**Background**

A builder of saw lines for furniture factories needs a gantry loading system for its panel saws. Today two people lift each board from a stack onto the saw, which is slow and hard on their backs. The gantry shall take one board at a time from the stack, lay it down beside the saw, square it and feed it in lengthways.

**Goals**

- Handle boards 1,220 mm wide, 2,440 to 3,050 mm long and 8 to 40 mm thick, of up to 200 kg.
- Take stacks with up to 1.2 m of boards on 100 mm bearers, down to the last board.
- Have a squared board ready at least every 40 seconds, even from the bottom of the stack.
- Never drop a board when the power fails.
- Let people work safely under the raised gantry during service.

**Constraints**

- 20 systems a year.
- Clear hall height 4.2 m. Floor area at most 5.2 m across by 7.5 m deep, over everything fixed and with doors shut. Another 2.5 m of truck aisle in front can be kept clear.
- At most 6.5 t in all, standing on the concrete floor. The roof and walls can carry nothing.
- The saw stands on the right. Its feed height is 900 mm, and its own guard closes the opening round the feed line.
- Stacks arrive either by fork truck, through a front that stays open, or from the right on the factory's roller track, whose top is 280 mm above the floor.
- Supply: 400 V three-phase at 40 A, and air at 6 bar.
- Indoors, in wood dust.
- Guarding to ISO 13857, and safety distances to ISO 13855.

# The design

**What the brief means in loads**

My mass budget, still to be weighed, is: carriage 700 kg, lift linkage 160, lift frame 570, gripping traverse 390, board 200. So 2,020 kg travels. With half the linkage counted, the hoist lifts 1,240 kg, or 12.2 kN. The last 8 mm board has its top at 280 + 100 + 8 = 388 mm.

**Carrying the load out over an open front**

1. *Floor-standing portal with overhanging runways.* Legs at the front end would stand in the way of the truck and the stack. The runways therefore hang under a cross beam at y = -460, stand on rear columns at y = 2,000 and reach forward to -3,800. With the carriage fully forward, half its load acts 2.54 m beyond the portal. That gives 25 kNm, or 30 with the runway's own weight. At the bolt holes the section modulus is about 0.83 million mm³, so the stress is about 36 MPa. The carriage's load alone bends the runway down by about 4 mm under the carriage.
2. *Rear columns that hold down.* The overhang pulls each one up with about 11 kN, so they have bolted caps and 900 mm long feet with four M20 anchors. The front columns stand 4,220 mm apart, leaving 4,040 mm between their shafts for boards to pass.
3. *S235 H sections welded from three flats.* The flats are cut and drilled before welding. At 20 a year this needs no special tooling.

**Lowering 1.56 m under a low roof**

4. *A scissor guides the lift.* A one-piece mast would rise by the stroke above the carriage's underside: 3,200 + 1,560 = 4,760 mm, too high for the hall. Bare belts would lean about 12° when braking at 2 m/s². The folded scissor needs only 360 mm between carriage and lift frame. Its S355 arms, 2,100 mm between pivots, open from 5.7° to 57°.
5. *Belts lift; the scissor does not.* Pushing the arms' rollers would take load × cot 5.7°, ten times the load, or 122 kN. Two steel-cord belts carry it directly. The drums give 1,400 Nm / 0.1 m = 14 kN against 12.2 kN. The rear belt sees an estimated static load of 10.5 kN at worst and breaks at 64 kN; the load cell in its line breaks at 60 kN.
6. *Height from a draw wire.* The belt coils shrink by 8% over the stroke, so drum angle alone would mislead.

**Travelling without slip or skew**

7. *Rack and pinion on both sides.* Stopping at 2 m/s² takes 2,020 × 2 = 4.0 kN. Two driven steel wheels carrying half the weight would hold about 1.5 kN at a friction of 0.15. The drive gives 2.8 kN rated and 4.5 kN peak, and a cross shaft keeps both sides together.
8. *Iron wheels.* A soft tyre would flatten and change the pinions' mesh. The wheels carry 505 kg each on average and are rated for 1,500 kg. At 1 m/s the carriage holds 1.01 kJ; the two buffers at each end take 1 kJ each.

**Gripping and peeling one board**

9. *Vacuum from above.* Clamps find no free underside on a stack. Twelve cups with 118 mm lips at 50 kPa hold 12 × 547 N = 6.56 kN against 2 kN. The outer cups lie 57 mm inside the ends of a 2,440 mm board.
10. *The rear traverse beam is the vacuum reservoir.* Welded shut, it holds 35 litres behind a check valve.
11. *End paddles* press on the ends of boards from 3,000 mm while the cups lift, so that the board peels off. Shorter boards rely on the cups alone.

**Squaring between the rollers**

12. *A comb that dips between the conveyor rollers.* Its 32 mm tines match the 100 mm roller pitch. A shift of 219.5 mm brings the comb's face from its rest position to where it holds the board against the guide rail; it can shift up to 300 mm that way.
13. *A separate ball-screw shift.* Squaring with the travel drive would put 1.8 t behind the board's edge. The shift moves only the traverse, and its drive is limited to 1.5 kN while squaring. Sliding a 200 kg board along the rollers at a friction of 0.4 takes 0.8 kN.
14. *One belt under 33 rollers.* Foam presses it up with 20 N per roller. Lifting the near end of a 4.85 kg roller would take 29 N.

**Guarding the open front**

15. *Laser scanners at the entry.* Stopping takes 0.1 + 1/2 = 0.6 s, so ISO 13855 asks for 1,600 × 0.6 + 1,080 = 2,040 mm. The field begins about 2,200 mm from the foremost moving part. A light barrier latches the stop.
16. *Service locks.* Four 12 mm pins through the carriage's straps are meant to hold the raised lift frame.

**Cables and hoses**

17. Cables rise in a duct on the right rear column and run through an energy chain to the carriage. Down the scissor they are clamped to the arms, with a free loop of 120 mm radius at the crossing. The vacuum pump rides on the lift frame, so no thick hose has to follow the scissor.

**Making**

- Columns, beams, frames, fence: S235, sawn or laser-cut, welded, painted.
- Scissor arms: S355 tube with flame-cut eyes; the pivot bores are reamed after welding for PTFE-lined bushes.
- Pivot pins and pinions: 42CrMo4, turned; the pinions are also hobbed.
- Shafts and axles: C45, turned; the wheel axles' bearing seats are ground.
- Scissor tracks: bars of wear steel, drilled and screwed on, so that they can be replaced.
- Conveyor beams: aluminium T-slot extrusion, sawn and drilled.
- Bought: gearmotors, racks, wheels, belts, rollers, ball screw, cylinders, cups, valves, sensors and safety devices.

**Assembly and service**

1. Anchor the rear columns and fit ties and braces.
2. Set up conveyor, fence and stack track, then the front columns.
3. At floor level, join lift frame, scissor and carriage; fit belts, straps and tool.
4. Slide the runways onto the wheels; bolt on cross beam and end tie.
5. Hoist this bridge onto the columns and bolt it down.
6. Hang the tray; lay cables and hoses.
7. Test brakes, stops and vacuum holding.

Stack rollers lift out singly. Shims at the pivots take up weld tolerance.

**Check against the brief**

- Board sizes and 200 kg: met on paper. Tines pass under boards up to about 25 mm; thicker ones must be pushed by the tine tips. To be tested, as is grip on porous boards.
- One board at a time: open for boards under 3,000 mm, which the paddles miss; if peel tests fail, the paddles need longer tongues.
- Last board: met; the cups reach 375 mm. A full stack tops out at 1,580 mm, under the lowest passing part, a carried 40 mm board with its underside at about 1,895 mm.
- 40 s cycle: about 31 s from travel 6, lifting 12, squaring and return 10, gripping 3. To be tested.
- Power failure: to be tested. The brakes close and the reservoir keeps its vacuum, but the 24 V vacuum valves must be of a kind that stays open without power, and the holding time must be measured.
- Service: four locks provided, but not yet shown to hold. If two 12 mm pins carry the 1,040 kg left without a board, each bends at about 400 MPa across the gap to the frame. Their strength, also for a belt failure, must be worked out and thicker pins fitted if it falls short; load sharing between them to be tested.
- Volume: met; 20 a year suits these processes.
- Height: met, 3.70 m of 4.2 m. Only 0.5 m remains above the beam, so hoisting the bridge needs low-headroom gear.
- Floor area: met, 4.66 × 6.79 m of 5.2 × 7.5 m. The scanner field takes 2.0 m of the aisle.
- Mass: 5.7 t estimated, within 6.5 t. Nothing hangs from the building.
- Saw and track heights: met, 900 and 280 mm. The three motor rollers push with 3 × 16 / 0.038 = 1.26 kN, 2% of a full stack's weight at 30 × 200 kg = 6 t. Rolling resistance and the rollers' rating must be worked out for that, and motor rollers added if it takes more; grip under heavy stacks is to be tested.
- Supply: met at rated load, where the motors draw 29 A together; the controls must keep the travel drive at rest while the lift accelerates, since the lift's peak of 30 A and the other motors' 14 A would exceed 40 A. The air devices run at 6 bar.
- Wood dust: sealed bearings, rail scrapers, and IP54 on the travel, lift and conveyor motors; the shift motor, motor rollers and pump must be ordered to match; to be tested.
- ISO 13855: not yet shown. The field begins only 160 mm, or 0.1 s, beyond what is asked; scanner tolerance and real reaction times must be added up, and the field lengthened to suit; the stopping time must be measured.
- ISO 13857: missed for reaching over. The fence is 1.92 m high, and the traverse's end units and their cable loop pass 130 to 170 mm inside its mesh at 2.0 to 2.4 m. At the rear end of the travel, with the tool shifted, the cups come within 315 mm of the rear mesh. Before release, all panels and doors must be raised to the height in the standard's table for reaching over, and the gaps of 330 mm under the doors and 150 mm under the panels, which leave room to reach in, must be closed, on the right around the factory's roller track. The model still has the 1.92 m fence and the open gaps.

design.py (build123d, millimetres) builds the pieces and their assembly, and ends with product, the parts list, where each made piece names the folder of its shop programs. Its other words: bodies: what moves as one, the first standing still; joins: how the copies of a body hold; joints: a tree, each at 0 in the pose drawn; after: joints that move first; holds_by: the pair that keeps a setting, or hand, or load; stops: copies that meet at the end of a range; loops: pins that close a linkage; couples: gears, screws, belts and cables; cables: drawn only; order: each copy with the way it comes from, and how far; show: about six seconds of the product at work; stands: false if it is held, hung or bolted down; mounted: what a wall, door or bench holds; carries: the load of its use; yearly: how many are made in a year; spec: the ratings, loads, sizes and flows of such a product; drives: what moves each axis; tools: tool points with their payload; unit: two parts of one bought reducer or screw. Part 1 of 6:

FILE: design.py
"""Overhead board gantry of a panel saw line: portal, runways, carriage, scissor lift, vacuum traverse with tine rake, conveyor and fence."""

import math
from collections import defaultdict
from contextlib import contextmanager

from build123d import *


# x runs along the traverse, y along the runways with 0 in the middle of the carriage, z up from the floor.


def both(size, middle=0):
    return middle - size, middle + size


def grid(us, vs):
    return [(u, v) for u in us for v in vs]


def square(pitch, middle=(0, 0)):
    return grid(both(pitch / 2, middle[0]), both(pitch / 2, middle[1]))


def row(count, pitch, middle=0):
    return [middle + (k - (count - 1) / 2) * pitch for k in range(count)]


CLEAR = {3: 3.4, 4: 4.5, 5: 5.5, 6: 6.6, 8: 9, 10: 11, 12: 13.5, 16: 17.5, 20: 22}  # ISO 273 medium
PITCH = {3: 0.5, 4: 0.7, 5: 0.8, 6: 1, 8: 1.25, 10: 1.5, 12: 1.75, 16: 2, 20: 2.5}
VENT = 7  # hole in each closed hollow of a weldment
PLATE = 20
END_TAP = 36  # depth of the threads in the ends of shafts and pins

FLANGE_W, FLANGE_T, WEB_T = 260, 15, 10
RUNWAY_X, RUNWAY_Z, RUNWAY_H = 1350, 3180, 250
RUNWAY_ENDS = -3800, 2200
RUNWAY_TOP = RUNWAY_Z + RUNWAY_H
END_TIE_Y, END_TIE_FOOT = RUNWAY_ENDS[0] + 110, 15  # the tie keeps the overhanging runways from twisting and spreading
TRANSPORT_HOLES = grid(row(3, 100), (450,))
PORTAL_X, PORTAL_Y, REAR_Y = 2110, -460, 2000
JOINT_T = 10
BEAM_Z, BEAM_H, BEAM_L = RUNWAY_TOP + JOINT_T, 260, 4480
STIFFENER_XS = *both(1235), *both(PORTAL_X)
COLUMN_W, COLUMN_D, COLUMN_FLANGE, COLUMN_WEB = 180, 240, 12, 8
REAR_COLUMN = 260
SPLICE_Z = 1680
LOWER_L = SPLICE_Z - 2 * PLATE
UPPER_L, REAR_UPPER_L = BEAM_Z - SPLICE_Z - 2 * PLATE, RUNWAY_Z - SPLICE_Z - 2 * PLATE
SPLICE_BOLTS = grid(both(130), both(152))
CAP_BOLTS, REAR_CAP_BOLTS, JOINT_BOLTS = grid(both(90), both(65)), grid(both(80), both(168)), square(160)
FOOT_ANCHORS, REAR_ANCHORS = grid(both(125), both(180)), grid(both(190), both(380))
TIE, TIE_ZS, TIE_L = 80, (870, 2805), 2 * RUNWAY_X - REAR_COLUMN - 30
TIE_BOLT_XS, TIE_TOP_XS, SEAT_T = (1050, 1150), row(3, 1040), 12
BRACE_X, BRACE_ZS, BRACE_T = 1170, (1500, 1900), 10  # the braces stand at 45 degrees
BRACE_RUNS = [abs(z - tie) for z, tie in zip(BRACE_ZS, TIE_ZS)]

# Cable tray, chain and duct
HANGER_YS, HANGER_TUBE, HANGER_WALL, HANGER_OUT = row(4, 1700, -500), 50, 4, 1860
HANGER_SCREW_XS = both(60, RUNWAY_X)
TRAY_X, TRAY_W, TRAY_Z, TRAY_H, TRAY_T, TRAY_L, SHELF_T = 1695, 190, 2840, 150, 4, 6000, 12
TRAY_Y = sum(HANGER_YS) / len(HANGER_YS)
TRAY_SCREW = 30  # from the tray's outer face
CHAIN_W, CHAIN_H, CHAIN_R, CHAIN_BEND_Y, CHAIN_FIXED_Y, CHAIN_SAG_Y = 160, 50, 175, -2000, -1400, -1200
CHAIN_SCREW_XS, CHAIN_ANCHOR_Y, BRACKET_SHEET = both(50), CHAIN_FIXED_Y - 40, 5
DRIVER_T, DRIVER_SCREWS, TOW_PLATE_T = 10, grid(both(42), (0,)), 8
DUCT_X, DUCT_Y, DUCT_ENDS, DUCT_D, DUCT_LANE = 1600, 1930, (950, 2780), 60, 24
DUCT_BRACKET_ZS, DUCT_SCREWS, DUCT_TAPS, DUCT_WALL = (1050, 2500), both(50), both(24), 3
CONNECTOR_Z, CONNECTOR_H, CONNECTOR_D, CONNECTOR_SCREWS, GLAND_L = 500, 500, 150, grid(DUCT_SCREWS, both(200)), 30
TOP_GLANDS, EARTH_GLAND, FLOOR_GLANDS = [(x, -40 - 65 * (k % 2)) for k, x in enumerate(row(6, 32))], (-95, -105), grid(row(5, 42), (-40, -105))
DUCT_EARTH_X, EARTH_X, EARTH_ZS, EARTH_LUG_T, EARTH_LUG_L = -100, 820, (3240, 2700), 1.5, 24  # on the column, on carriage and lift frame

TRAVEL = -3000, 1000
HALF = 625  # from the carriage's middle to its front and rear faces
TUBE_W, TUBE_H = 100, 200  # the box section of carriage and lift frame
CARRIAGE_Z, CARRIAGE_X = 3200, 1200
RAIL_X, RAIL_W, RAIL_T = 1270, 50, 10
WHEEL_D, WHEEL_W, WHEEL_Y = 160, 50, 510
AXLE_PILOT, AXLE_SCREWS, AXLE_FLANGE = 40, square(54), 12
JOURNAL_D, BEARING_W, BEARING_GAP = 25, 15, 16  # two 6205 in each wheel
BEARING_AT = RAIL_X - CARRIAGE_X - BEARING_GAP / 2 - BEARING_W
WHEEL_BOX_Y, WHEEL_BOX_TOP, WHEEL_BOX_W, WHEEL_BOX_T = 608, 3392, 110, 10
RAIL_TOP, SCRAPER_T, SCRAPER_GAP, SCRAPER_SCREWS = RUNWAY_Z + FLANGE_T + RAIL_T, 6, 0.3, grid(both(15), (64,))
WHEEL_Z, BUFFER_Z, BUFFER_L = RAIL_TOP + WHEEL_D / 2, 3325, 120
STOP_YS = TRAVEL[0] - WHEEL_BOX_Y - BUFFER_L, TRAVEL[1] + WHEEL_BOX_Y + BUFFER_L
STOP_T, STOP_H, STOP_SCREWS = 15, 120, grid(both(40), both(35))
STOP_MIDDLES = STOP_YS[0] - STOP_T / 2, STOP_YS[1] + STOP_T / 2
SIDE_ROLLER_D, SIDE_ROLLER_OUT = 70, 55
SIDE_ROLLER_X = RUNWAY_X - FLANGE_W / 2 - SIDE_ROLLER_D / 2
BRACKET_X, BRACKET_Z, BRACKET_T = 1155, 3220, 10
BRACKET_SCREWS = grid((-45, 5), (55, 87, 119))
CATCH_YS, CATCH_SCREWS, CATCH_Z, CATCH_T, CATCH_GAP = both(200), both(25), 3245, 8, 1
MODULE, TEETH, RACK_TEETH, RACK = 4, 30, 335, 40
RACK_Z = RUNWAY_Z + FLANGE_T + 10
SHAFT_Y, SHAFT_Z, SHAFT_D = 365, RACK_Z + RACK - MODULE + MODULE * TEETH / 2, 35
RACK_Y = SHAFT_Y + round(sum(TRAVEL) / 2 / (math.pi * MODULE)) * math.pi * MODULE
RACK_SCREWS, RACK_SCREW_Z = row(12, 370), 15
SHAFT_END, PINION_L, PINION_FACE, SET_SCREW_AT = 1340, 94, 35, 64
DRIVE_SHAFT_L, PINION_SHAFT_L, COUPLING_DEPTH = 430, 250, 75
PINION_KEY, GEARBOX_KEY, COUPLING_KEY = (48, 63), (255, 100), (38, 56)  # middle from the shaft's end, length
STRAP_XS, STRAP_ZS, STRAP_OFF, STRAP_T = (-912, 786), (3225, 3295, 3365), 15, 10
STRAP_ENDS = 2785, 3385
LOCK_Z, LOCK_PIN_D, LOCK_STROKE = 2810, 12, 20  # for service, a pin in each strap locks the raised lift frame
JOIST_XS, JOIST_Z, JOIST_H = (-180, 900), 3212, 50
TOW_Y, TOW_Z, TOW_H, TOW_WALL = 430, 3110, 40, 4
STRIP_XS, CREEP, OVERRUN = (1320, 1440), 500, 30  # the carriage creeps for the last 500, and is switched off 30 before the buffers
STRIP_X = STRIP_XS[0]

# Hoist
STROKE = 1560  # down to the last board on bearers of 100
DRUM_D, BARREL_D, DRUM_L, DRUM_FLANGE, DRUM_FLAT = 200, 164, 82, 5, 16  # over three turns stay on the drums
WINCH_X, WINCH_Z, WINCH_D = DRUM_D / 2, 3300, 60
CHEEK_Y, DRUM_Y = 135, 264
WINCH_HALF = DRUM_Y + DRUM_L / 2 - 0.5
TORQUE_SCREWS = grid((190,), both(60))
HOIST_FOOT_T, HOIST_SCREW_YS = 15, both(185)
BELT_W, BELT_T, BELT_SQUEEZE = 60, 3, 0.4
CLAMP_BAR_T, CLAMP_SCREWS = 10, grid((0,), both(15))
CELL_H, ROD_END_L, CLEVIS_PIN_D, CLEVIS_W = 80, 64, 16, 50
WEDGE_W, WEDGE_ENDS, WEDGE_ANGLE, BELT_END_TOP = 40, (45, 175), 14, 190  # heights above the clevis pin
LIFT_BUFFER_X, LIFT_BUFFER_Y, LIFT_BUFFER_D, LIFT_BUFFER_H = 75, 176, 80, 30
LIFT_BUFFER_GAP, BUFFER_PAD_T, BUFFER_SEAT_T = 8, 15, 12  # the buffers meet 40 before the track rollers would reach their blocks

# Scissor
ARM, ARM_H, ARM_W, EYE_L, EYE_R = 2100, 100, 50, 110, 45
PIVOT_X, PIVOT_OFF, FOLDED = 1045, 76, 208  # fixed pivots: their place, from the frames' faces, from each other
UPPER_Z = CARRIAGE_Z - PIVOT_OFF
LOWER_Z = UPPER_Z - FOLDED
SLOPE = math.degrees(math.asin(FOLDED / ARM))
ROLLER_X = PIVOT_X - ARM * math.cos(math.radians(SLOPE))
LANE, PIVOT_SHIM = 84, 3  # the inner arms pass beside the lower tracks; shims take up the weldments' tolerance
OUTER_Y = HALF - TUBE_W / 2
INNER_Y = OUTER_Y - LANE
PIN_D, PIN_PLAY, BUSH_D, BUSH_FLANGE, BOSS_D, BOSS_L = 40, 0.04, 44, 2, 60, 76.8
LUG_T, LUG_GAP, CAP_T, CAP_SCREWS = 12, 30.2, 10, square(60)
LUG_R, LUG_BASE, RIB_T, RIB_H, RIB_L = 70, 210, 8, 16, 100
PLUG_XS = both(190)  # on the arms' backs
CROSS_TUBE_D, CROSS_TUBE_AT = 76, 300  # from the fixed pivot
DIAGONAL, DIAGONAL_Y = 40, 40  # from the inner cross tube to the arms, at 45 degrees
CARRIER_Y, CARRIER_T, CARRIER_END, LOOP_R = 390, 5, 300, 120  # the cables leave their carriers for a free loop round the crossing
CABLE_CLAMP_XS, CABLE_CLAMP_H, CABLE_CLAMP_SCREWS = (CROSS_TUBE_AT + 70, ARM / 2 - CARRIER_END - 20), 20, grid((0,), both(44))
AXLE_D, AXLE_HOLE, TRACK_ROLLER_D, TRACK_ROLLER_W, SHIM = 30, 30.1, 62, 29, 4
TRACK_OFF = ARM_W / 2 + SHIM + TRACK_ROLLER_W / 2  # from an arm to its track
TRACK_X, TRACK_PADS, BAR_W, BAR_T, TRACK_GAP = -565, row(3, 535), 25, 20, 62.5
PAD_T = PIVOT_OFF - TRACK_ROLLER_D / 2 - BAR_T

# Lift frame
FRAME_TOP, FRAME_X, FRAME_CAP, FRAME_WALL = LOWER_Z - PIVOT_OFF, 1330, 5, 5
FRAME_Z = FRAME_TOP - TUBE_H
INSIDE = HALF - TUBE_W
FRAME_ROUND = 12  # the cross members start above the face beams' corners
ANCHOR_Z = FRAME_Z + FRAME_ROUND + TUBE_W + PLATE
PUMP_X, PUMP_FEET, PUMP_Z = -680, grid(both(150), both(96)), 2662
REEL_X, REEL_Y, REEL_Z, WIRE_EYE_L = 90 - FRAME_X, 450, 2700, 23
IO_X, IO_ZS, IO_SCREWS, IO_SOCKETS = 650, (3260, 2720), grid(both(132), (0,)), row(10, 24)  # on carriage and lift frame
FRAME_CLAMP_X, CABLE_DROP_X = 100, PIVOT_X + 180  # the cables' clamp, from the lower pivot, and where they go down behind it
BOW_TOP = PIVOT_X - 100, LOWER_Z + 35  # their slack for the stroke stands up in a bow
STRAP_PAD_Z = 2662
SWITCH_BLOCK_T, LIFT_SWITCH = 12, (STRAP_XS[1], 5 - HALF, FRAME_TOP + 16)  # behind the right strap, which trips it 70 under the top of the stroke
MAST_X, MAST_Y, MAST_ENDS, PROFILE = -1105, -905, (1920, 3000), 45
MAST_FOOT_X, MAST_FOOT_Z, MAST_FOOT_T = -1165, 2725, 12
MAST_FOOT_SCREWS, MAST_SCREW_ZS = grid((-65, 70), (-55, 45)), (2600, 2750, 2900)
MAST_ARM_Z, MAST_ARM_L, MAST_SENSOR_X = 1950, 520, -1185
STAY_TOP, STAY_ANGLE, STAY_L = (-1160, 2470), 24, 490
STAY_FOOT = STAY_TOP[0] - STAY_L * math.sin(math.radians(STAY_ANGLE)), STAY_TOP[1] - STAY_L * math.cos(math.radians(STAY_ANGLE))
STAY_MAST_ZS, STAY_ARM_XS, GUSSET_T = (2462, 2515), (-1385, -1330), 6

# Hanger frame and tool shift
SHIFT = -150, 300
HANGER_Y, HANGER_X, HANGER_TOP, HANGER_BAR = 770, 685, 2610, 90
ROD_X, ROD_Z, ROD_D, ROD_SHIM = 650, 2410, 50, 3
RUNNER_X, RUNNER_W, RUNNER_H, RUNNER_SCREWS = ROD_X, 60, 100, both(85)
RUNNER_TOP = FRAME_Z - 2 * PLATE
STAND_H, STAND_L, STAND_BASE, STAND_SCREWS = 70, 40, 18, grid(both(60), (0,))  # SK 50
SHIFT_SWITCH = 25, 26  # from the rod, over the bushing block's flat top, and from the support's face
SCREW_X, SCREW_LEAD, TORQUE_X = -386, 10, -530
BEARING_PLATE_SCREWS, TORQUE_PLATE_SCREWS = grid(both(28), (125, 155, 185)), grid(both(18), (135, 175))
SHIFT_GEAR_Y = -750
BUSHING_H, BUSHING_L, BUSHING_SCREWS = 52, 110, grid(both(50), both(40))
TOOL_PLATE_TOP, TOOL_PLATE_T = ROD_Z - BUSHING_H, 15
NUT_D, NUT_SCREWS, DOWEL_D = 50, square(46), 12
TOOL_CHAIN_X, TOOL_CHAIN_W, TOOL_CHAIN_H, TOOL_CHAIN_R, TOOL_CHAIN_BEND_Y, TOOL_CHAIN_FIXED_Y = -785, 110, 35, 75, -255, -60
TOOL_CHAIN_TAPS, TOOL_DRIVER_SCREWS = grid(both(30), (0,)), grid((25,), both(50))

# Traverse
TOOL_X, TRAVERSE_L, TRAVERSE_Y, TRAVERSE_TOP = 25, 3300, 160, 2265
TRAVERSE_W, TRAVERSE_H, END_T = 80, 160, 10
TRAVERSE_Z, TRAVERSE_FRONT = TRAVERSE_TOP - TRAVERSE_H, -TRAVERSE_Y - TRAVERSE_W / 2
RISER_X, RISER_SCREWS = 510, both(38)
CUP_Y = 475  # over the conveyor's middle, so that a board of 1220 lies behind the tines
CUP_XS, CUP_YS, CUP_ARM, CUP_H, STEM_L, STEM_THREAD, STEM_TOP = row(6, 440, TOOL_X), both(185, CUP_Y), 25, 60, 85, 42, 57
CYLINDER_XS = [TOOL_X + x for span in (175, 725, 1325) for x in both(span)]
CYLINDER_D, CYLINDER_Z, CYLINDER_SCREWS, YOKE_SCREWS = 45, 2130, both(20), both(47)
PROFILE_Z = TRAVERSE_TOP - PROFILE / 2
RAKE_STROKE, RAKE_Y, RAKE_TOP, RAKE_W, RAKE_H, RAKE_WALL = 80, TRAVERSE_FRONT - PROFILE - CYLINDER_D / 2, 2020, 80, 50, 3
RAKE_GUIDE_XS, RAKE_GUIDE_OFF, RAKE_ARM_TOP, RAKE_ROD_L = both(880, TOOL_X), 40, RAKE_TOP - 6, 250  # behind the front beam
RAKE_GUIDE_Y = TRAVERSE_FRONT + TRAVERSE_W + RAKE_GUIDE_OFF
HOSE_TRAY_Z, HOSE_TRAY_L, HOSE_TRAY_W, HOSE_TRAY_T, HOSE_TRAY_SCREW = 2103, 3000, 45, 3, (20, 2138)
END_STROKE, END_Y, END_Z, END_BODY, END_FOOT_Z = 200, -270, 2060, 64, 1820
END_XS = both(TRAVERSE_L / 2 + END_T + END_BODY / 2, TOOL_X)
END_SCREWS, PADDLE_SCREWS, PADDLE_T, PADDLE_REACH, PADDLE_SENSOR_X = grid(both(22, END_Y), (2125, 2200)), both(22), 10, 225, 195
END_GUIDE_Y, END_GUIDE_Z, END_GUIDE_H, END_GUIDE_L, END_GUIDE_SCREWS = 240, 2185, 26, 130, grid(both(27), both(50))
VALVE_XS, VALVE_SCREWS, VALVE_Z = both(1000), both(100), TRAVERSE_TOP + PLATE
BOX_X, BOX_FRONT, BOX_W, BOX_H, BOX_D, BOX_LID, BOX_ARM_T = 1430, -400, 390, 140, 120, 15, 8
BOX_SCREWS, LID_SCREWS, GLAND_XS = both(160), grid(both(183), both(58)), row(7, 33, 58)
BOARD_W, BOARD_H, BOARD_T, BOARD_R, BOARD_HOLE = 140, 70, 1.6, 2, 3.2
BOARD_X, BOARD_Z, BOARD_SCREWS = 60, 22, grid(both(65), both(30))
PLUG_Y, PLUG_H, SUPPLY_PLUG_X, COUPLER_PLUG_X, VALVE_PLUG_XS, SWITCH_PLUG_XS = 24, 7, -52, -32, row(6, 15, 8), row(4, 15, 26)
COUPLER_X, COUPLER_SCREWS, COUPLER_PLUGS = -110, grid((0,), both(42)), row(5, 14)

# Conveyor
ROLLER_PITCH, ROLLER_D, ROLLER_Z, ROLLER_L = 100, 60, 870, 1280
ROLLER_XS = row(33, ROLLER_PITCH, 75)
TINE_XS = row(31, ROLLER_PITCH, TOOL_X)
CONVEYOR_X, CONVEYOR_Y, CONVEYOR_L, CONVEYOR_GAUGE = 5, 475, 3700, 1230
SIDE_W, SIDE_H, SIDE_TOP, SLOT_PITCH, SLOT_LIP = 80, 210, 762, 65, 3
SIDE_Z = SIDE_TOP - SIDE_H / 2
LEG_XS, LEG_PLATE, LEG_SCREWS, LEG_ANCHORS = row(3, 1370, 50), 10, both(100), both(62)
END_BAR_XS, END_BAR_H = both(1820, CONVEYOR_X), 100
PULLEY_XS, PULLEY_D, FEED_BELT_Y, FEED_BELT_W, DRIVE_PLATE_T = (-1680, 1745), 100, 75, 60, 12
NIP = 0.3  # the rollers press this far into the belt
PULLEY_Z = ROLLER_Z - ROLLER_D / 2 + NIP - BELT_T - PULLEY_D / 2
DRIVE_PLATE_SCREWS, IDLER_PLATE_SCREWS = grid((100, 160), (-SLOT_PITCH, SLOT_PITCH)), grid(both(45), (0,))
DRIVE_EARTH = 140, -140
IDLER_PLATE_W, JACK_W, JACK_GAP, JACK_SCREW_OUT = 130, 25, 12, 7
SLIDE_XS, COVER_X, COVER_SCREWS = row(3, 1400, 25), -1405, grid(both(160), (0,))
GUIDE_X, GUIDE_Z, GUIDE_L, GUIDE_W, GUIDE_H, GUIDE_POST_XS = 125, 910, 2470, 40, 60, row(3, 1000)
GUIDE_PROUD, GUIDE_LEAD_IN = 2, 60  # its face stands behind the posts', and its ends are mitred
PHOTOCELL_XS, PHOTOCELL_OFF = (-975, 1625), -15  # between the rollers, on the rear beam

# Stack track in front of the portal, for a stack on a pallet
STACK_YS, STACK_TOP, STACK_ROLLER_D = (-2470, -995), 280, 76
STACK_XS, STACK_LEG_XS, STACK_TUBE, STACK_H = row(27, 135), row(3, 1600), 50, 140
STACK_L = STACK_YS[1] - STACK_YS[0] - STACK_TUBE
STACK_END, STACK_WALL, STACK_BEAM_TOP, STACK_AXLE_Z = STACK_XS[-1] + 55, 3, STACK_TOP - 10, STACK_TOP - STACK_ROLLER_D / 2
MOTOR_ROLLER_XS, TORQUE_DROP = STACK_XS[6::7], 35  # they bring the stack under the cups and hold it there
STACK_STOP_TOP, STACK_SENSOR_UP, SENSOR_TAB_T = 340, 25, 8
STACK_SENSOR = -STACK_END - 32, -2100, STACK_STOP_TOP + STACK_SENSOR_UP

# Fence; it is open on the right, where the saw's own guard joins on, and has a door at each end of the stack track
FENCE_X, FENCE_ENDS, POST, DOOR_H, STILE, STILE_WALL, POST_FOOT_T = 1905, (150, 1920), 60, 2015, 25, 2, 12
SHORT, MIDDLE, LONG, WIDE = 500, 1050, 1500, 1655  # from post to post
GATE_Y = -830
NEAR_POST_YS = [GATE_Y - k * WIDE for k in (2, 1, 0)]  # the entry, 210 beyond the mast's farthest place
ENTRY_Y, HINGE_Y, REAR_FENCE_Y = NEAR_POST_YS[0], NEAR_POST_YS[1], GATE_Y + LONG + WIDE
# A laser scanner on each entry post watches the floor, 300 above it, for 2000 ahead of the entry and round the posts: 2210 from the mast.
# The gantry stops in 0.6 s (0.1 to react, then 2 m/s2), so ISO 13855 asks for 1600 x 0.6 + 1080 = 2040. The barrier behind them only latches the stop.
SCANNER_Z, SCANNER_SCREWS, SCANNER_OUT, SCANNER_PLUG = 265, grid((0,), both(80)), 62, 70
PANEL_SCREW_ZS, POST_ANCHORS, PANEL_CLAMP_T = (530, 1700), grid((0,), both(65)), 8
MESH, WIRE = 33, 3  # on the outside; ISO 13857 allows openings of 30 at 120 from what moves
DOOR_ENDS, DOOR_GAP, DOOR_SWING, HINGE_OUT, DOOR_SCREWS, HANDLE_ZS = (330, 1920), 10, 90, 40, both(20), both(60, 1100)
DOOR_HALF = (WIDE - POST) / 2 - DOOR_GAP
LINTEL_Z, LINTEL_LOCK_AT, DOOR_LOCK_H = DOOR_H - 45, 430, 36  # the left door's lock sits this far from the lintel's middle
LOCK_REACH = (POST + STILE) / 2 + DOOR_GAP  # from a lock's screws to the middle of the door's frame
BUTTON_Z = 1400
BARRIER, BARRIER_ENDS, BARRIER_PLUG = 40, (300, 1750), 20  # across the entry for the fork truck
BARRIER_X = FENCE_X - (POST + BARRIER) / 2

S235, S355, C45, CRMO, WEAR = "mild steel S235", "structural steel S355", "steel C45", "alloy steel 42CrMo4", "wear steel 450 HB"
ALU, ALU_PLATE, POM = "aluminium 6063-T6", "aluminium 5052-H32", "acetal (POM)"
GREY, MID, DARK = "#d5d8da paint", "#9da3a6 paint", "#45474a paint"
ZINC, BRIGHT, BLACK, ANODISED = "zinc steel", "steel", "black plastic", "aluminium"

# ---------------------------------------------------------------- Sketches and features
# A sketch across x has the coordinates (y, z), one across y (x, z), one across z (x, y).

FAR = 7000
AXES = {"x": (1, 0, 0), "y": (0, 1, 0), "z": (0, 0, 1)}
pieces = {}


def title(function):
    return function.__name__.removeprefix("make_").replace("_", " ").capitalize()


def made(material, finish):
    def listed(function):
        pieces[title(function)] = {"folder": function.__name__.removeprefix("make_"), "material": material, "finish": finish}
        return function
    return listed


def bought(name, finish, grams, material="steel", threads=(), **more):
    def listed(function):
        pieces[title(function)] = {"bought": name, "finish": finish, "material": material, "grams": grams, "threads": list(threads), **more}
        return function
    return listed


def spots(axis, at, points):
    return [{"x": (at, u, v), "y": (u, at, v), "z": (u, v, at)}[axis] for u, v in points]


def threaded(d, axis, start, end, points=((0, 0),), male=False, pitch=None):
    return [{"male": male, "d": d, "pitch": pitch or PITCH[d], "from": a, "to": b} for a, b in zip(spots(axis, start, points), spots(axis, end, points))]


def rect(w, h, at=(0, 0), r=0):
    with BuildSketch() as s:
        with Locations(at):
            RectangleRounded(w, h, r) if r else Rectangle(w, h)
    return s.sketch


def span(us, vs, r=0):
    return rect(us[1] - us[0], vs[1] - vs[0], (sum(us) / 2, sum(vs) / 2), r)


def discs(d, points=((0, 0),), bore=0):
    with BuildSketch() as s:
        with Locations(*points):
            Circle(d / 2)
            if bore:
                Circle(bore / 2, mode=Mode.SUBTRACT)
    return s.sketch


def hexagon(flats):
    with BuildSketch() as s:
        RegularPolygon(flats / 2, 6, major_radius=False)
    return s.sketch


def box_section(w, h, wall, at=(0, 0)):
    """A cold-formed hollow section, EN 10219: its corners have an outer radius of two walls."""
    with BuildSketch() as s:
        with Locations(at):
            RectangleRounded(w, h, 2 * wall)
            RectangleRounded(w - 2 * wall, h - 2 * wall, wall, mode=Mode.SUBTRACT)
    return s.sketch


def outline(*corners):
    """A closed outline; a corner (u, v, radius) is rounded."""
    with BuildSketch() as s:
        with BuildLine():
            Polyline(*[c[:2] for c in corners], close=True)
        make_face()
        for u, v, radius in [c for c in corners if len(c) == 3]:
            fillet(s.vertices().sort_by_distance((u, v, 0))[0], radius)
    return s.sketch


def nose(radius, length, width):
    """A round end about the origin, with straight flanks to a base of that width at u = length."""
    turn = math.atan2(width / 2, length) + math.acos(radius / math.hypot(length, width / 2))
    u, v = radius * math.cos(turn), radius * math.sin(turn)
    with BuildSketch() as s:
        with BuildLine():
            Polyline((u, -v), (length, -width / 2), (length, width / 2), (u, v))
            ThreePointArc((u, v), (-radius, 0), (u, -v))
        make_face()
    return s.sketch


def bent_angle(u, v, t):
    """Sheet bent once, its outer corner at the origin, with legs that end at u and v; the inner radius is 1.25 t."""
    a, b = math.copysign(t, u), math.copysign(t, v)
    return outline((0, 0, 2.25 * t), (u, 0), (u, b), (a, b, 1.25 * t), (a, v), (0, v))


def slot(length, width, at=(0, 0), turn=0):
    with BuildSketch() as s:
        with Locations(at):
            SlotOverall(length, width, rotation=turn)
    return s.sketch


def pull(sketch, axis, start, end, mode=Mode.ADD):
    plane = {"x": Plane.YZ.offset(start), "y": Plane.XZ.offset(-start), "z": Plane.XY.offset(start)}[axis]
    extrude(plane * sketch, amount=end - start, dir=AXES[axis], mode=mode)


def cut(sketch, axis, start=-FAR, end=FAR):
    pull(sketch, axis, start, end, Mode.SUBTRACT)


def holes(d, axis, points=((0, 0),), start=-FAR, end=FAR):
    cut(discs(d, points), axis, start, end)


def turned(*profile, mode=Mode.ADD):
    """Revolves (radius, z) corners about z."""
    revolve(Plane.XZ * outline(*profile), Axis.Z, mode=mode)


def round_bar(d, length, bore=0, edge=1):
    """A bar or sleeve from z = 0, with lead-in chamfers."""
    r, b = d / 2, bore / 2
    inside = [(b + edge / 2, length), (b, length - edge / 2), (b, edge / 2), (b + edge / 2, 0)] if bore else [(0, length), (0, 0)]
    turned((r - edge, 0), (r, edge), (r, length - edge), (r - edge, length), *inside)


KEYS = {20: (6, 6, 3.5, 2.8), 25: (8, 7, 4, 3.3), 35: (10, 8, 5, 3.3), 60: (18, 11, 7, 4.4)}  # DIN 6885: width, height, depth in shaft and hub


def key_seat(d, middle, length):
    """A DIN 6885 A keyway on the +x side of a shaft along z."""
    width, _, depth, _ = KEYS[d]
    cut(slot(length, width, (0, middle), 90), "x", d / 2 - depth, d)


def hub_keyway(d):
    width, _, _, depth = KEYS[d]
    cut(span((0, d / 2 + depth), both(width / 2)), "z")


def key(d, length):
    """Lies as on its shaft, with its middle at z = 0."""
    width, height, depth, _ = KEYS[d]
    with BuildPart() as p:
        pull(slot(length, width, turn=90), "x", d / 2 - depth, d / 2 - depth + height)
    return p.part


def flat_bar(w, d, h):
    """Stands on z = 0, centred in x and y."""
    with BuildPart() as p:
        pull(rect(w, d), "z", 0, h)
    return p.part


def drilled_plate(w, d, t, points, hole, r=10):
    with BuildPart() as p:
        pull(rect(w, d, r=r), "z", 0, t)
        holes(hole, "z", points)
    return p.part


def sleeve(d, bore, length):
    with BuildPart() as p:
        pull(discs(d, bore=bore), "z", 0, length)
    return p.part


# ---------------------------------------------------------------- Standard parts

SOCKET_HEADS = {3: (5.5, 2.5), 4: (7, 3), 5: (8.5, 4), 6: (10, 5), 8: (13, 6), 10: (16, 8), 12: (18, 10), 16: (24, 14)}  # ISO 4762: head, key
HEXAGONS = {6: (10, 4, 5.2), 8: (13, 5.3, 6.8), 10: (16, 6.4, 8.4), 12: (18, 7.5, 10.8), 16: (24, 10, 14.8), 20: (30, 12.5, 18)}  # flats, ISO 4017 head, ISO 4032 nut
WASHERS = {5: (5.3, 10, 1), 6: (6.4, 12, 1.6), 10: (10.5, 20, 2), 12: (13, 24, 2.5), 16: (17, 30, 3)}  # ISO 7089: bore, outside, thickness


def make_washer(d):
    bore, outside, thickness = WASHERS[d]
    return sleeve(outside, bore, thickness)


LARGE_WASHER_T = 2


@bought("large washer ISO 7093 M8", "blackened steel", 6)
def make_large_washer():
    return sleeve(24, 8.4, LARGE_WASHER_T)


def make_screw(d, length):
    head, socket = SOCKET_HEADS[d]
    with BuildPart() as p:
        pull(discs(d), "z", -length, 0)
        pull(discs(head), "z", 0, d)
        cut(hexagon(socket), "z", 0.45 * d, d)
    return p.part


def make_bolt(d, length):
    flats, head, _ = HEXAGONS[d]
    with BuildPart() as p:
        pull(discs(d), "z", -length, 0)
        pull(hexagon(flats), "z", 0, head)
    return p.part


def make_sunk_screw(d, length):
    with BuildPart() as p:
        turned((0, 0), (1.12 * d, 0), (d / 2, -0.62 * d), (d / 2, -length), (0, -length))
        cut(hexagon(0.6 * d), "z", -0.44 * d, 0)
    return p.part


def make_set_screw(d, length):
    with BuildPart() as p:
        turned((0, 0), (d / 2, 0), (d / 2, 0.6 - length), (d / 2 - 0.6, -length), (0, -length))
        cut(hexagon(d / 2), "z", -d / 2, 0)
    return p.part


def make_nut(d):
    flats, _, height = HEXAGONS[d]
    with BuildPart() as p:
        pull(hexagon(flats), "z", 0, height)
        holes(d, "z")
    return p.part


def anchor(d, grip, stud=0):
    """What stands above the floor of a wedge anchor, with its washer and nut."""
    flats, _, height = HEXAGONS[d]
    with BuildPart() as p:
        pull(discs(d), "z", -grip, stud or height + d)
        pull(discs(2 * d), "z", 0, 3)
        pull(hexagon(flats), "z", 3, 3 + height)
    return p.part


@bought("floor anchor M20 with nut and washer", ZINC, 260)
def make_column_anchor():
    return anchor(20, PLATE)


@bought("floor anchor M12 with nut and washer, long for levelling", ZINC, 100)
def make_leg_anchor():
    return anchor(12, LEG_PLATE, 75)


@bought("floor anchor M10 with nut and washer", ZINC, 35)
def make_post_anchor():
    return anchor(10, POST_FOOT_T)


def flange_housing(side, pitch, flange, boss, height, ring, bolt):
    """The housing and outer ring of a four-bolt bearing unit, on z = 0."""
    with BuildPart() as p:
        pull(rect(side, side, r=(side - pitch) / 2), "z", 0, flange)
        turned((0, flange), (boss / 2, flange), (boss / 2 - 3, height), (0, height))
        holes(ring + 0.2, "z")
        holes(ring + 8.2, "z", start=height / 2 - 4.1, end=height / 2 + 4.1)
        holes(CLEAR[bolt], "z", square(pitch))
    return p.part


def flange_ring(bore, ring, height, length):
    with BuildPart() as p:
        pull(discs(ring), "z", 2, length)
        pull(discs(ring + 8), "z", height / 2 - 4, height / 2 + 4)
        holes(bore, "z")
    return p.part


def gear_case(back, front, half, width, hub, motor, length):
    """A right-angle gearmotor: the output on z, the mounting face at z = 0, the finned motor with brake cowl and encoder along +x."""
    middle, cowl = (0, width / 2), front + 0.65 * length
    pull(span((-back, front), both(half), r=0.3 * half), "z", 0, width)
    pull(discs(motor, [middle]), "x", front, front + 15)
    with BuildSketch() as fins:
        with Locations(middle):
            Circle(motor / 2 - 10)
            with PolarLocations(motor / 2 - 7, 20):
                Rectangle(12, 4)
    pull(fins.sketch, "x", front + 15, cowl)
    pull(discs(motor, [middle]), "x", cowl, front + length - 40)
    pull(discs(0.45 * motor, [middle]), "x", front + length - 40, front + length)
    holes(hub + 0.2, "z")
    holes(hub + 10.2, "z", start=width / 2 - 10.1, end=width / 2 + 10.1)


def hollow_output(bore, hub, width):
    with BuildPart() as p:
        pull(discs(hub), "z", 2, width + 5)
        pull(discs(hub + 10), "z", width / 2 - 10, width / 2 + 10)
        holes(bore, "z")
        hub_keyway(bore)
    return p.part


SENSOR_H, SENSOR_PLUG, SENSOR_SCREWS = 14, 37, grid(both(15), (0,))
SWITCH_GRIP = 9.5  # under the sunk heads of a shift switch's screws


def sensor(hole, depth):
    """A block sensor on z = 0, with two holes and a plug on +x."""
    pull(rect(50, 26, r=2), "z", 0, SENSOR_H)
    pull(discs(12, [(0, SENSOR_H / 2)]), "x", 25, SENSOR_PLUG)
    holes(hole, "z", SENSOR_SCREWS, 0, depth)


@bought("inductive safety switch 24 V, two channels, 10 mm range on all metals, M12 plug", "#e0a81c plastic", 60, "PBT", threaded(4, "z", 0, 12, SENSOR_SCREWS))
def make_limit_switch():  # its top passes 6 from the target
    with BuildPart() as p:
        sensor(4, 12)
    return p.part


@bought("inductive safety switch 24 V, two channels, 10 mm range on all metals, M12 plug, with counterbored through holes", "#e0a81c plastic", 60, "PBT")
def make_shift_switch():  # its top passes 6 from the bushing block
    with BuildPart() as p:
        sensor(CLEAR[4], SENSOR_H)
        holes(8, "z", SENSOR_SCREWS, SWITCH_GRIP)
    return p.part


@bought("fail-safe fieldbus input box 24 V, IP67, ten M12 sockets", "#2b2d2f plastic", 460, "PA6")
def make_io_box():
    with BuildPart() as p:
        pull(rect(280, 50, r=8), "z", 0, 10)
        pull(rect(244, 50, r=4), "z", 10, 26)
        pull(discs(15, grid(IO_SOCKETS, (0,))), "z", 26, 38)
        holes(CLEAR[5], "z", IO_SCREWS)
    return p.part


@bought("ring terminal M5 for 10 mm2, tinned", "tin", 8, "copper")
def make_earth_lug():
    with BuildPart() as p:
        pull(discs(12) + span(both(3), (-12, 0)), "z", 0, EARTH_LUG_T)
        pull(discs(8, [(0, 4.5)]), "y", -EARTH_LUG_L, -10)
        holes(5.3, "z")
    return p.part


@bought("laser distance sensor 24 V, M12 plug", "#2c5aa0 plastic", 70, "ABS")
def make_photo_sensor():
    """It looks out of the window in its top, away from what it is screwed to."""
    with BuildPart() as p:
        sensor(CLEAR[4], SENSOR_H)
        cut(rect(14, 18, r=3), "z", SENSOR_H - 1, SENSOR_H)
    return p.part


@bought("capacitive board sensor 24 V, M12 plug", "#2c5aa0 plastic", 70, "ABS")
def make_board_sensor():
    """Its head reaches down through the paddle."""
    with BuildPart() as p:
        sensor(CLEAR[4], SENSOR_H)
        pull(discs(13), "z", 1 - PADDLE_T, 0)
    return p.part


TOOTHED_WASHER_T = 0.6


@bought("toothed lock washer DIN 6797 M5", ZINC, 0.3)
def make_toothed_washer():
    return sleeve(10, 5.3, TOOTHED_WASHER_T)


# ---------------------------------------------------------------- Columns, beams and tray

@made(S235, GREY)
def make_column_foot():
    return drilled_plate(330, 450, PLATE, FOOT_ANCHORS, CLEAR[20])


@made(S235, GREY)
def make_lower_flange():
    return flat_bar(COLUMN_W, COLUMN_FLANGE, LOWER_L)


@made(S235, GREY)
def make_lower_web():
    return flat_bar(COLUMN_WEB, COLUMN_D - 2 * COLUMN_FLANGE, LOWER_L)


@made(S235, GREY)
def make_upper_flange():
    return flat_bar(COLUMN_W, COLUMN_FLANGE, UPPER_L)


@made(S235, GREY)
def make_upper_web():
    return flat_bar(COLUMN_WEB, COLUMN_D - 2 * COLUMN_FLANGE, UPPER_L)


@made(S235, GREY)
def make_splice_plate():
    with BuildPart() as p:
        pull(rect(320, 360, r=10), "z", 0, PLATE)
        holes(CLEAR[16], "z", SPLICE_BOLTS)
        holes(PLATE, "z", grid(both(50), (0,)))  # vents
    return p.part


@made(S235, GREY)
def make_cap_plate():
    return drilled_plate(440, 440, PLATE, CAP_BOLTS, CLEAR[20])


@made(S235, GREY)
def make_cap_gusset():
    with BuildPart() as p:
        pull(outline((0, 0), (120, 0), (120, -12), (10, -170), (0, -170)), "y", *both(COLUMN_FLANGE / 2))
    return p.part


@made(S235, GREY)
def make_rear_foot():
    return drilled_plate(500, 900, PLATE, REAR_ANCHORS, CLEAR[20])


@made(S235, GREY)
def make_foot_gusset():
    with BuildPart() as p:
        pull(outline((0, 0), (290, 0), (290, 20), (20, 280), (0, 280)), "x", *both(COLUMN_FLANGE / 2))
    return p.part


def rear_tube(length):
    with BuildPart() as p:
        pull(box_section(REAR_COLUMN, REAR_COLUMN, 6), "z", 0, length)
    return p.part


@made(S235, GREY)
def make_rear_lower_tube():
    return rear_tube(LOWER_L)


@made(S235, GREY)
def make_rear_upper_tube():
    return rear_tube(REAR_UPPER_L)


@made(S235, GREY)
def make_rear_cap():
    return drilled_plate(300, 410, PLATE, REAR_CAP_BOLTS, CLEAR[20])


REAR_FACE = RUNWAY_X - REAR_COLUMN / 2


@made(S235, GREY)
def make_tie_seat():
    with BuildPart() as p:
        pull(span((0, 205), both(TIE / 2)), "z", -SEAT_T, 0)
        holes(CLEAR[8], "z", [(REAR_FACE - x, 0) for x in TIE_BOLT_XS])
    return p.part


@made(S235, GREY)
def make_brace_lug():
    with BuildPart() as p:
        pull(outline((0, -60), (80, -30, 10), (80, 30, 10), (0, 60)), "y", *both(SEAT_T / 2))
        holes(CLEAR[8], "y", [(REAR_FACE - BRACE_X, 0)])
    return p.part


@made(S235, GREY)
def make_tie():
    with BuildPart() as p:
        pull(box_section(TIE, TIE, 8), "x", *both(TIE_L / 2))
        holes(8, "z", [(x, 0) for at in TIE_BOLT_XS for x in both(at)], end=0)
        holes(12, "z", grid(TIE_TOP_XS, (0,)), 0)
        holes(8, "y", [(x, 0) for run in BRACE_RUNS for x in both(BRACE_X - run)], 0)
    return p.part


def brace(run):
    length = run * math.sqrt(2)
    with BuildPart() as p:
        pull(rect(BRACE_T, 50), "x", -25, length + 25)
        holes(CLEAR[8], "y", [(0, 0), (length, 0)])
    return p.part


@made(S235, GREY)
def make_lower_brace():
    return brace(BRACE_RUNS[0])


@made(S235, GREY)
def make_upper_brace():
    return brace(BRACE_RUNS[1])


@made(S235, GREY)
def make_beam_bottom_flange():
    with BuildPart() as p:
        pull(span(both(FLANGE_W / 2), (0, FLANGE_T)), "x", *both(BEAM_L / 2))
        holes(CLEAR[20], "z", [(at + x, y) for at in both(PORTAL_X) for x, y in CAP_BOLTS])
        holes(CLEAR[16], "z", [(at + x, y) for at in both(RUNWAY_X) for x, y in JOINT_BOLTS])
    return p.part


@made(S235, GREY)
def make_beam_web():
    return flat_bar(BEAM_L, WEB_T, BEAM_H - 2 * FLANGE_T)


@made(S235, GREY)
def make_beam_top_flange():
    return flat_bar(BEAM_L, FLANGE_W, FLANGE_T)


@made(S235, GREY)
def make_stiffener():
    height, snipe = BEAM_H - 2 * FLANGE_T, 15
    with BuildPart() as p:
        pull(outline((snipe, 0), (115, 0), (115, height), (snipe, height), (0, height - snipe), (0, snipe)), "x", *both(WEB_T / 2))
    return p.part


@made(S235, GREY)
def make_joint_plate():
    return drilled_plate(430, 400, JOINT_T, JOINT_BOLTS, CLEAR[16])


@made(S235, GREY)
def make_runway_bottom_flange():
    with BuildPart() as p:
        pull(span(both(FLANGE_W / 2), (0, FLANGE_T)), "y", *RUNWAY_ENDS)
        holes(CLEAR[20], "z", [(x, REAR_Y + y) for x, y in REAR_CAP_BOLTS])
        holes(CLEAR[20], "z", TRANSPORT_HOLES)
    return p.part


@made(S235, GREY)
def make_runway_web():
    with BuildPart() as p:
        pull(span(both(WEB_T / 2), (FLANGE_T, RUNWAY_H - FLANGE_T)), "y", *RUNWAY_ENDS)
        holes(CLEAR[12], "x", [(RACK_Y + y, RACK_Z + RACK_SCREW_Z - RUNWAY_Z) for y in RACK_SCREWS])  # wide: the rack is set to the pinion under load
        holes(CLEAR[12], "x", [(at + y, BUFFER_Z - RUNWAY_Z + z) for at in STOP_MIDDLES for y, z in STOP_SCREWS])
        holes(40, "x", [(y, RUNWAY_H / 2) for y in (-1250, 1850)])  # for the lifting hooks
    return p.part


@made(S235, GREY)
def make_runway_top_flange():
    with BuildPart() as p:
        pull(span(both(FLANGE_W / 2), (0, FLANGE_T)), "y", *RUNWAY_ENDS)
        holes(CLEAR[16], "z", [(x, at + y) for at in (PORTAL_Y, END_TIE_Y) for x, y in JOINT_BOLTS])
        holes(10, "z", grid([x - RUNWAY_X for x in HANGER_SCREW_XS], HANGER_YS))
    return p.part


@made(S235, GREY)
def make_end_tie():
    with BuildPart() as p:
        pull(box_section(TUBE_W, TUBE_H, 5, (0, TUBE_H / 2)), "x", *both(RUNWAY_X + FLANGE_W / 2))
    return p.part


@made(S235, GREY)
def make_end_tie_foot():
    return drilled_plate(FLANGE_W, 220, END_TIE_FOOT, JOINT_BOLTS, CLEAR[16])


@made(S355, BRIGHT)
def make_running_rail():
    with BuildPart() as p:
        pull(span(both(RAIL_W / 2), (0, RAIL_T)), "y", RUNWAY_ENDS[0], STOP_YS[1])
    return p.part


@made(S235, GREY)
def make_end_stop():  # with the front pair unbolted, the carriage runs off the runways
    half = STOP_H / 2
    with BuildPart() as p:
        pull(outline((0, -half), (125, -half, 10), (125, half, 10), (0, half)), "y", *both(STOP_T / 2))
    return p.part


@made(S235, GREY)
def make_stop_foot():
    with BuildPart() as p:
        pull(rect(120, STOP_H, r=10), "x", 0, STOP_T)
        holes(12, "x", STOP_SCREWS)
    return p.part


def switch_strip(short):
    with BuildPart() as p:
        pull(span(both(6), (-10, 0)), "y", TOW_Y + TRAVEL[0] + short, TOW_Y + TRAVEL[1] - short)
    return p.part


@made(S235, DARK)
def make_switch_strip():  # once the first limit switch has left it, the carriage only creeps
    return switch_strip(CREEP)


@made(S235, GREY)
def make_final_strip():  # once the second has left this one, the drive is off and the brake closed
    return switch_strip(OVERRUN)


@bought("rack, module 4, 40 x 40, hardened, in lengths joined end to end", "blackened steel", 47000,
        threads=threaded(10, "x", *both(RACK / 2), grid(RACK_SCREWS, (RACK_SCREW_Z,))))
def make_rack():
    pitch, lean = math.pi * MODULE, math.tan(math.radians(20))
    tip, root, floor = pitch / 4 - MODULE * lean, pitch / 4 + 1.25 * MODULE * lean, RACK - 2.25 * MODULE
    teeth = [corner for y in row(RACK_TEETH, pitch)[::-1] for corner in ((y + root, floor), (y + tip, RACK), (y - tip, RACK), (y - root, floor))]
    end = RACK_TEETH * pitch / 2
    with BuildPart() as p:
        pull(outline((-end, 0), (end, 0), (end, floor), *teeth, (-end, floor)), "x", *both(RACK / 2))
        holes(10, "x", grid(RACK_SCREWS, (RACK_SCREW_Z,)))
    return p.part


@made(S235, GREY)
def make_tray_arm():
    """The screws' heads pass through the upper wall."""
    screw_holes = [(x - RUNWAY_X, 0) for x in HANGER_SCREW_XS]
    with BuildPart() as p:
        pull(box_section(HANGER_TUBE, HANGER_TUBE, HANGER_WALL, (0, HANGER_TUBE / 2)), "x", -110, HANGER_OUT - RUNWAY_X + 8)
        holes(CLEAR[10], "z", screw_holes, end=HANGER_TUBE / 2)
        holes(18, "z", screw_holes, HANGER_TUBE / 2)
    return p.part


@made(S235, GREY)
def make_tray_drop():
    with BuildPart() as p:
        pull(box_section(HANGER_TUBE, 40, 3), "z", 0, RUNWAY_TOP - TRAY_Z)
        holes(VENT, "x", [(0, 50)], 0)
    return p.part


@made(S235, GREY)
def make_tray_shelf():
    with BuildPart() as p:
        pull(span(both(HANGER_TUBE / 2), (-SHELF_T, 0)), "x", -125, HANGER_OUT - TRAY_X + 8)
        holes(6, "z", grid(both(TRAY_W / 2 - TRAY_SCREW), (0,)))
    return p.part


@made(S235, "#7d8285 paint")
def make_tray_side():
    with BuildPart() as p:
        pull(outline((0, 0), (60, 0), (60, TRAY_T), (TRAY_T, TRAY_T), (TRAY_T, TRAY_H), (0, TRAY_H)), "x", *both(TRAY_L / 2))
        holes(CLEAR[6], "z", grid(both(CHAIN_ANCHOR_Y - TRAY_Y), (TRAY_W / 2 - CHAIN_SCREW_XS[1],)))
        with Locations(*[(y - TRAY_Y, TRAY_SCREW, TRAY_T) for y in HANGER_YS]):
            CounterSinkHole(CLEAR[6] / 2, 6.72, counter_sink_angle=90)
    return p.part


CHAIN_LOW, CHAIN_HIGH = TRAY_Z + TRAY_T + CHAIN_H / 2, TOW_Z - CHAIN_H / 2


CHAIN, CHAIN_BAND = "energy chain 160 x 50, radius 175, with end brackets", 10


def chain_links(path, width, height, link, outer, inner):
    """Two side bands along a path across x; each link has two bars, from outer to inner under the bands' edges."""
    count, edge = round(path.length / link), height / 2

    def beside(k, off):
        at, on = path.position_at(k / count), path.tangent_at(k / count)
        return at.X - off * on.Y, at.Y + off * on.X

    side = outline(*[beside(k, edge) for k in range(count + 1)], *[beside(k, -edge) for k in range(count, -1, -1)])
    pull(side, "x", -width / 2, CHAIN_BAND - width / 2)
    pull(side, "x", width / 2 - CHAIN_BAND, width / 2)
    bars = [outline(beside(k + 0.25, s * (edge - outer)), beside(k + 0.75, s * (edge - outer)), beside(k + 0.75, s * (edge - inner)), beside(k + 0.25, s * (edge - inner)))
            for k in range(1, count - 1) for s in (1, -1)]
    pull(Sketch(bars), "x", *both(width / 2 - CHAIN_BAND))

@bought(CHAIN, BLACK, 9000, "PA6")
def make_energy_chain():
    """From the fixed end in the tray, round the bend, to the tow arm; z = 0 is the middle of the lower run."""
    high = CHAIN_HIGH - CHAIN_LOW
    with BuildLine() as way:
        Line((CHAIN_FIXED_Y, 0), (CHAIN_BEND_Y, 0))
        ThreePointArc((CHAIN_BEND_Y, 0), (CHAIN_BEND_Y - CHAIN_R, CHAIN_R), (CHAIN_BEND_Y, 2 * CHAIN_R))
        Spline((CHAIN_BEND_Y, 2 * CHAIN_R), (CHAIN_SAG_Y, high), tangents=((1, 0), (1, 0)))
        Line((CHAIN_SAG_Y, high), (TOW_Y + 30, high))
    edge = CHAIN_H / 2
    with BuildPart() as p:
        chain_links(way.wire(), CHAIN_W, CHAIN_H, 90, 5, 9)
        pull(rect(CHAIN_W - 2 * CHAIN_BAND, 56, (0, CHAIN_ANCHOR_Y)), "z", -edge, BRACKET_SHEET - edge)  # fixed end bracket
        holes(CLEAR[6], "z", grid(CHAIN_SCREW_XS, (CHAIN_ANCHOR_Y,)), end=BRACKET_SHEET - edge)
    return p.part


DRIVER_X = TRAY_X - CHAIN_W / 2 - 0.1 - DRIVER_T


@bought(CHAIN, ZINC, 380, threads=threaded(6, "x", 0, DRIVER_T, DRIVER_SCREWS))
def make_chain_driver():  # the moving end's bracket, screwed on from the side
    with BuildPart() as p:
        pull(rect(110, CHAIN_H, r=8), "x", 0, DRIVER_T)
        holes(6, "x", DRIVER_SCREWS)
    return p.part


@made(S235, GREY)
def make_duct_bracket():
    with BuildPart() as p:
        pull(span((0, 8), both(30)), "x", RUNWAY_X + REAR_COLUMN / 2 - DUCT_X, 80)
        holes(CLEAR[6], "y", grid(DUCT_SCREWS, (0,)))
        holes(6, "y", grid(DUCT_TAPS, (0,)))
        holes(5, "y", [(DUCT_EARTH_X, 0)])
    return p.part


@made(S235, MID)
def make_cable_duct():
    """The screws' heads pass through the front wall."""
    screw_holes = grid(DUCT_TAPS, [z - DUCT_ENDS[0] for z in DUCT_BRACKET_ZS])
    with BuildPart() as p:
        pull(box_section(160, DUCT_D, DUCT_WALL), "z", 0, DUCT_ENDS[1] - DUCT_ENDS[0])
        holes(CLEAR[6], "y", screw_holes, 0)
        holes(11, "y", screw_holes, end=0)
    return p.part


@bought("marshalling box 230 x 500 x 150, IP65: terminals, six 400 V plugs with brake and earth poles, plugs for encoders, safety circuit, 24 V and fieldbus, G1/2 air coupling",
        MID, 9000, threads=threaded(6, "y", 0, -12, CONNECTOR_SCREWS))
def make_connector_box():
    top, front = CONNECTOR_H / 2, -CONNECTOR_D
    with BuildPart() as p:
        pull(rect(230, CONNECTOR_H, r=10), "y", front, 0)
        for x, z in grid(both(55), row(3, 80, 100)):  # lift, travel, shift, conveyor, stack rollers, pump
            pull(rect(93, 43, (x, z), r=4), "y", front - 28, front)
            cut(rect(64, 34, (x, z), r=2), "y", front - 28, front - 12)
        pull(discs(28, grid(row(4, 52), (-80,)), 21), "y", front - 22, front)  # two encoders, safety circuit, 24 V with fieldbus
        pull(discs(30, [(0, -170)], 21), "y", front - 30, front)  # air
        pull(discs(40, TOP_GLANDS) + discs(17, [EARTH_GLAND]), "z", top, top + GLAND_L)  # up to M32
        pull(discs(27, FLOOR_GLANDS), "z", -top - GLAND_L, -top)  # M20
        holes(6, "y", CONNECTOR_SCREWS, -12, 0)
    return p.part


# ---------------------------------------------------------------- Carriage and travel drive

SIDE_INNER = CARRIAGE_X - PLATE
TRAVEL_BEARING, WINCH_BEARING = 92, 143  # bolt pitch of UCF 207 and UCF 212


@made(S235, GREY)
def make_carriage_beam():
    """Its face is at -y."""
    with BuildPart() as p:
        pull(box_section(TUBE_W, TUBE_H, 6, (0, TUBE_H / 2)), "x", *both(SIDE_INNER))
        holes(6, "y", [(side * (BRACKET_X + x), BRACKET_Z - CARRIAGE_Z + z) for side in (-1, 1) for x, z in BRACKET_SCREWS], end=0)
        holes(5, "y", [(x - IO_X, IO_ZS[0] - CARRIAGE_Z) for x, _ in IO_SCREWS], 0)
        holes(5, "y", [(-EARTH_X, EARTH_ZS[0] - CARRIAGE_Z)], 0)
    return p.part


@made(S235, GREY)
def make_side_plate():
    wheels, shaft = grid(both(WHEEL_Y), (WHEEL_Z - CARRIAGE_Z,)), (SHAFT_Y, SHAFT_Z - CARRIAGE_Z)
    with BuildPart() as p:
        pull(span(both(HALF), (0, TUBE_H), r=12), "x", *both(PLATE / 2))
        holes(AXLE_PILOT, "x", wheels)  # H7
        holes(10, "x", [(y + u, z + v) for y, z in wheels for u, v in AXLE_SCREWS])
        holes(50, "x", [shaft])
        holes(CLEAR[12], "x", square(TRAVEL_BEARING, shaft))
        holes(10, "x", [(y + u, CATCH_Z - CARRIAGE_Z) for y in CATCH_YS for u in CATCH_SCREWS])
        holes(6, "z", [(0, REEL_Y)], end=16)
    return p.part


@made(S235, GREY)
def make_joist():
    with BuildPart() as p:
        pull(box_section(100, JOIST_H, 10, (0, JOIST_H / 2)), "y", *both(INSIDE))
        holes(10, "z", grid((0,), HOIST_SCREW_YS), JOIST_H / 2)
    return p.part


WHEEL_BOX_X = CARRIAGE_X + WHEEL_BOX_W / 2


@made(S235, GREY)
def make_wheel_box():
    """The outer corner lies on x; the buffer's face looks toward -y. It has the scraper's holes for either side."""
    with BuildPart() as p:
        pull(bent_angle(170, -135, WHEEL_BOX_T), "x", *both(WHEEL_BOX_W / 2))
        holes(10, "y", [(0, BUFFER_Z - WHEEL_BOX_TOP)])
        holes(6, "y", sorted({(x + off, RAIL_TOP + z - WHEEL_BOX_TOP) for x, z in SCRAPER_SCREWS for off in both(RAIL_X - WHEEL_BOX_X)}))
    return p.part


@bought("cellular polyurethane buffer 80 x 120 with M10 stud, 1 kJ", "black rubber", 420, "rubber", threaded(10, "z", 0, -WHEEL_BOX_T, male=True))
def make_buffer():
    with BuildPart() as p:
        turned((0, -WHEEL_BOX_T), (5, -WHEEL_BOX_T), (5, 0), (40, 0), (40, BUFFER_L, 12), (0, BUFFER_L))
    return p.part


AXLE_END = BEARING_AT + 2 * BEARING_W + BEARING_GAP


@made(C45, BRIGHT)
def make_wheel_axle():  # the journal is ground for two 6205
    end, pilot = AXLE_END - 0.5, AXLE_PILOT / 2 - 0.02
    with BuildPart() as p:
        turned((0, -15), (pilot - 1, -15), (pilot, -14), (pilot, 0), (49, 0), (50, 1), (50, AXLE_FLANGE - 1), (49, AXLE_FLANGE), (16, AXLE_FLANGE),
               (16, BEARING_AT), (JOURNAL_D / 2, BEARING_AT), (JOURNAL_D / 2, end - 1), (JOURNAL_D / 2 - 1, end), (0, end))
        holes(CLEAR[10], "z", AXLE_SCREWS)
        holes(10, "z", start=end - 26)
    return p.part


@bought("plain crane wheel 160 x 50, ductile iron, seats 52 N7, 1500 kg", "blackened steel", 4700, "cast iron")
def make_wheel():  # it does not flatten, so the pinion keeps its height
    r, half, web, seat = WHEEL_D / 2, WHEEL_W / 2, BEARING_GAP / 2, 25.99
    with BuildPart() as p:
        turned((23, -web), (seat, -web), (seat, -half), (38, -half), (42, -8), (58, -8), (62, -half), (r - 2, -half), (r, 2 - half),
               (r, half - 2), (r - 2, half), (62, half), (58, 8), (42, 8), (38, half), (seat, half), (seat, web), (23, web))
    return p.part


pieces["Wheel bearing inner"] = {"bought": "BEARING 6205"}
pieces["Wheel bearing outer"] = {"bought": "BEARING 6205"}


def make_wheel_bearing_inner():
    return sleeve(33.6, JOURNAL_D, BEARING_W)


def make_wheel_bearing_outer():
    return sleeve(52, 33.8, BEARING_W)


@made(S235, BRIGHT)
def make_bearing_spacer():
    with BuildPart() as p:
        round_bar(32, BEARING_GAP, 25.2, 0.5)
    return p.part


@made(S235, ZINC)
def make_axle_washer():
    return sleeve(32, CLEAR[10], 5)


def roller_bracket(side):
    """The outer corner lies on x against the beam, the foot points to -y."""
    with BuildPart() as p:
        pull(bent_angle(-85, 145, BRACKET_T), "x", *both(60))
        holes(CLEAR[6], "y", [(side * x, z) for x, z in BRACKET_SCREWS])
        holes(CLEAR[16], "z", [(side * (SIDE_ROLLER_X - BRACKET_X), -SIDE_ROLLER_OUT)])
    return p.part


@made(S235, GREY)
def make_right_roller_bracket():
    return roller_bracket(1)


@made(S235, GREY)
def make_left_roller_bracket():
    return roller_bracket(-1)


SIDE_ROLLER = "guide roller 70 x 34, polyurethane, on an eccentric M16 stud"


@bought(SIDE_ROLLER, ZINC, 260, threads=threaded(16, "z", 0, 30, male=True))
def make_side_roller_stud():
    with BuildPart() as p:
        turned((0, 30), (8, 30), (8, 0), (16, 0), (16, -13.9), (10, -13.9), (10, -48.1), (16, -48.1), (16, -51), (0, -51))
    return p.part


@bought(SIDE_ROLLER, "#d98a2b plastic", 320)
def make_side_roller():
    r = SIDE_ROLLER_D / 2
    with BuildPart() as p:
        turned((10.05, -14), (r - 0.5, -14, 3), (r, -28), (r, -36), (r - 0.5, -48, 3), (10.05, -48))  # crowned
    return p.part
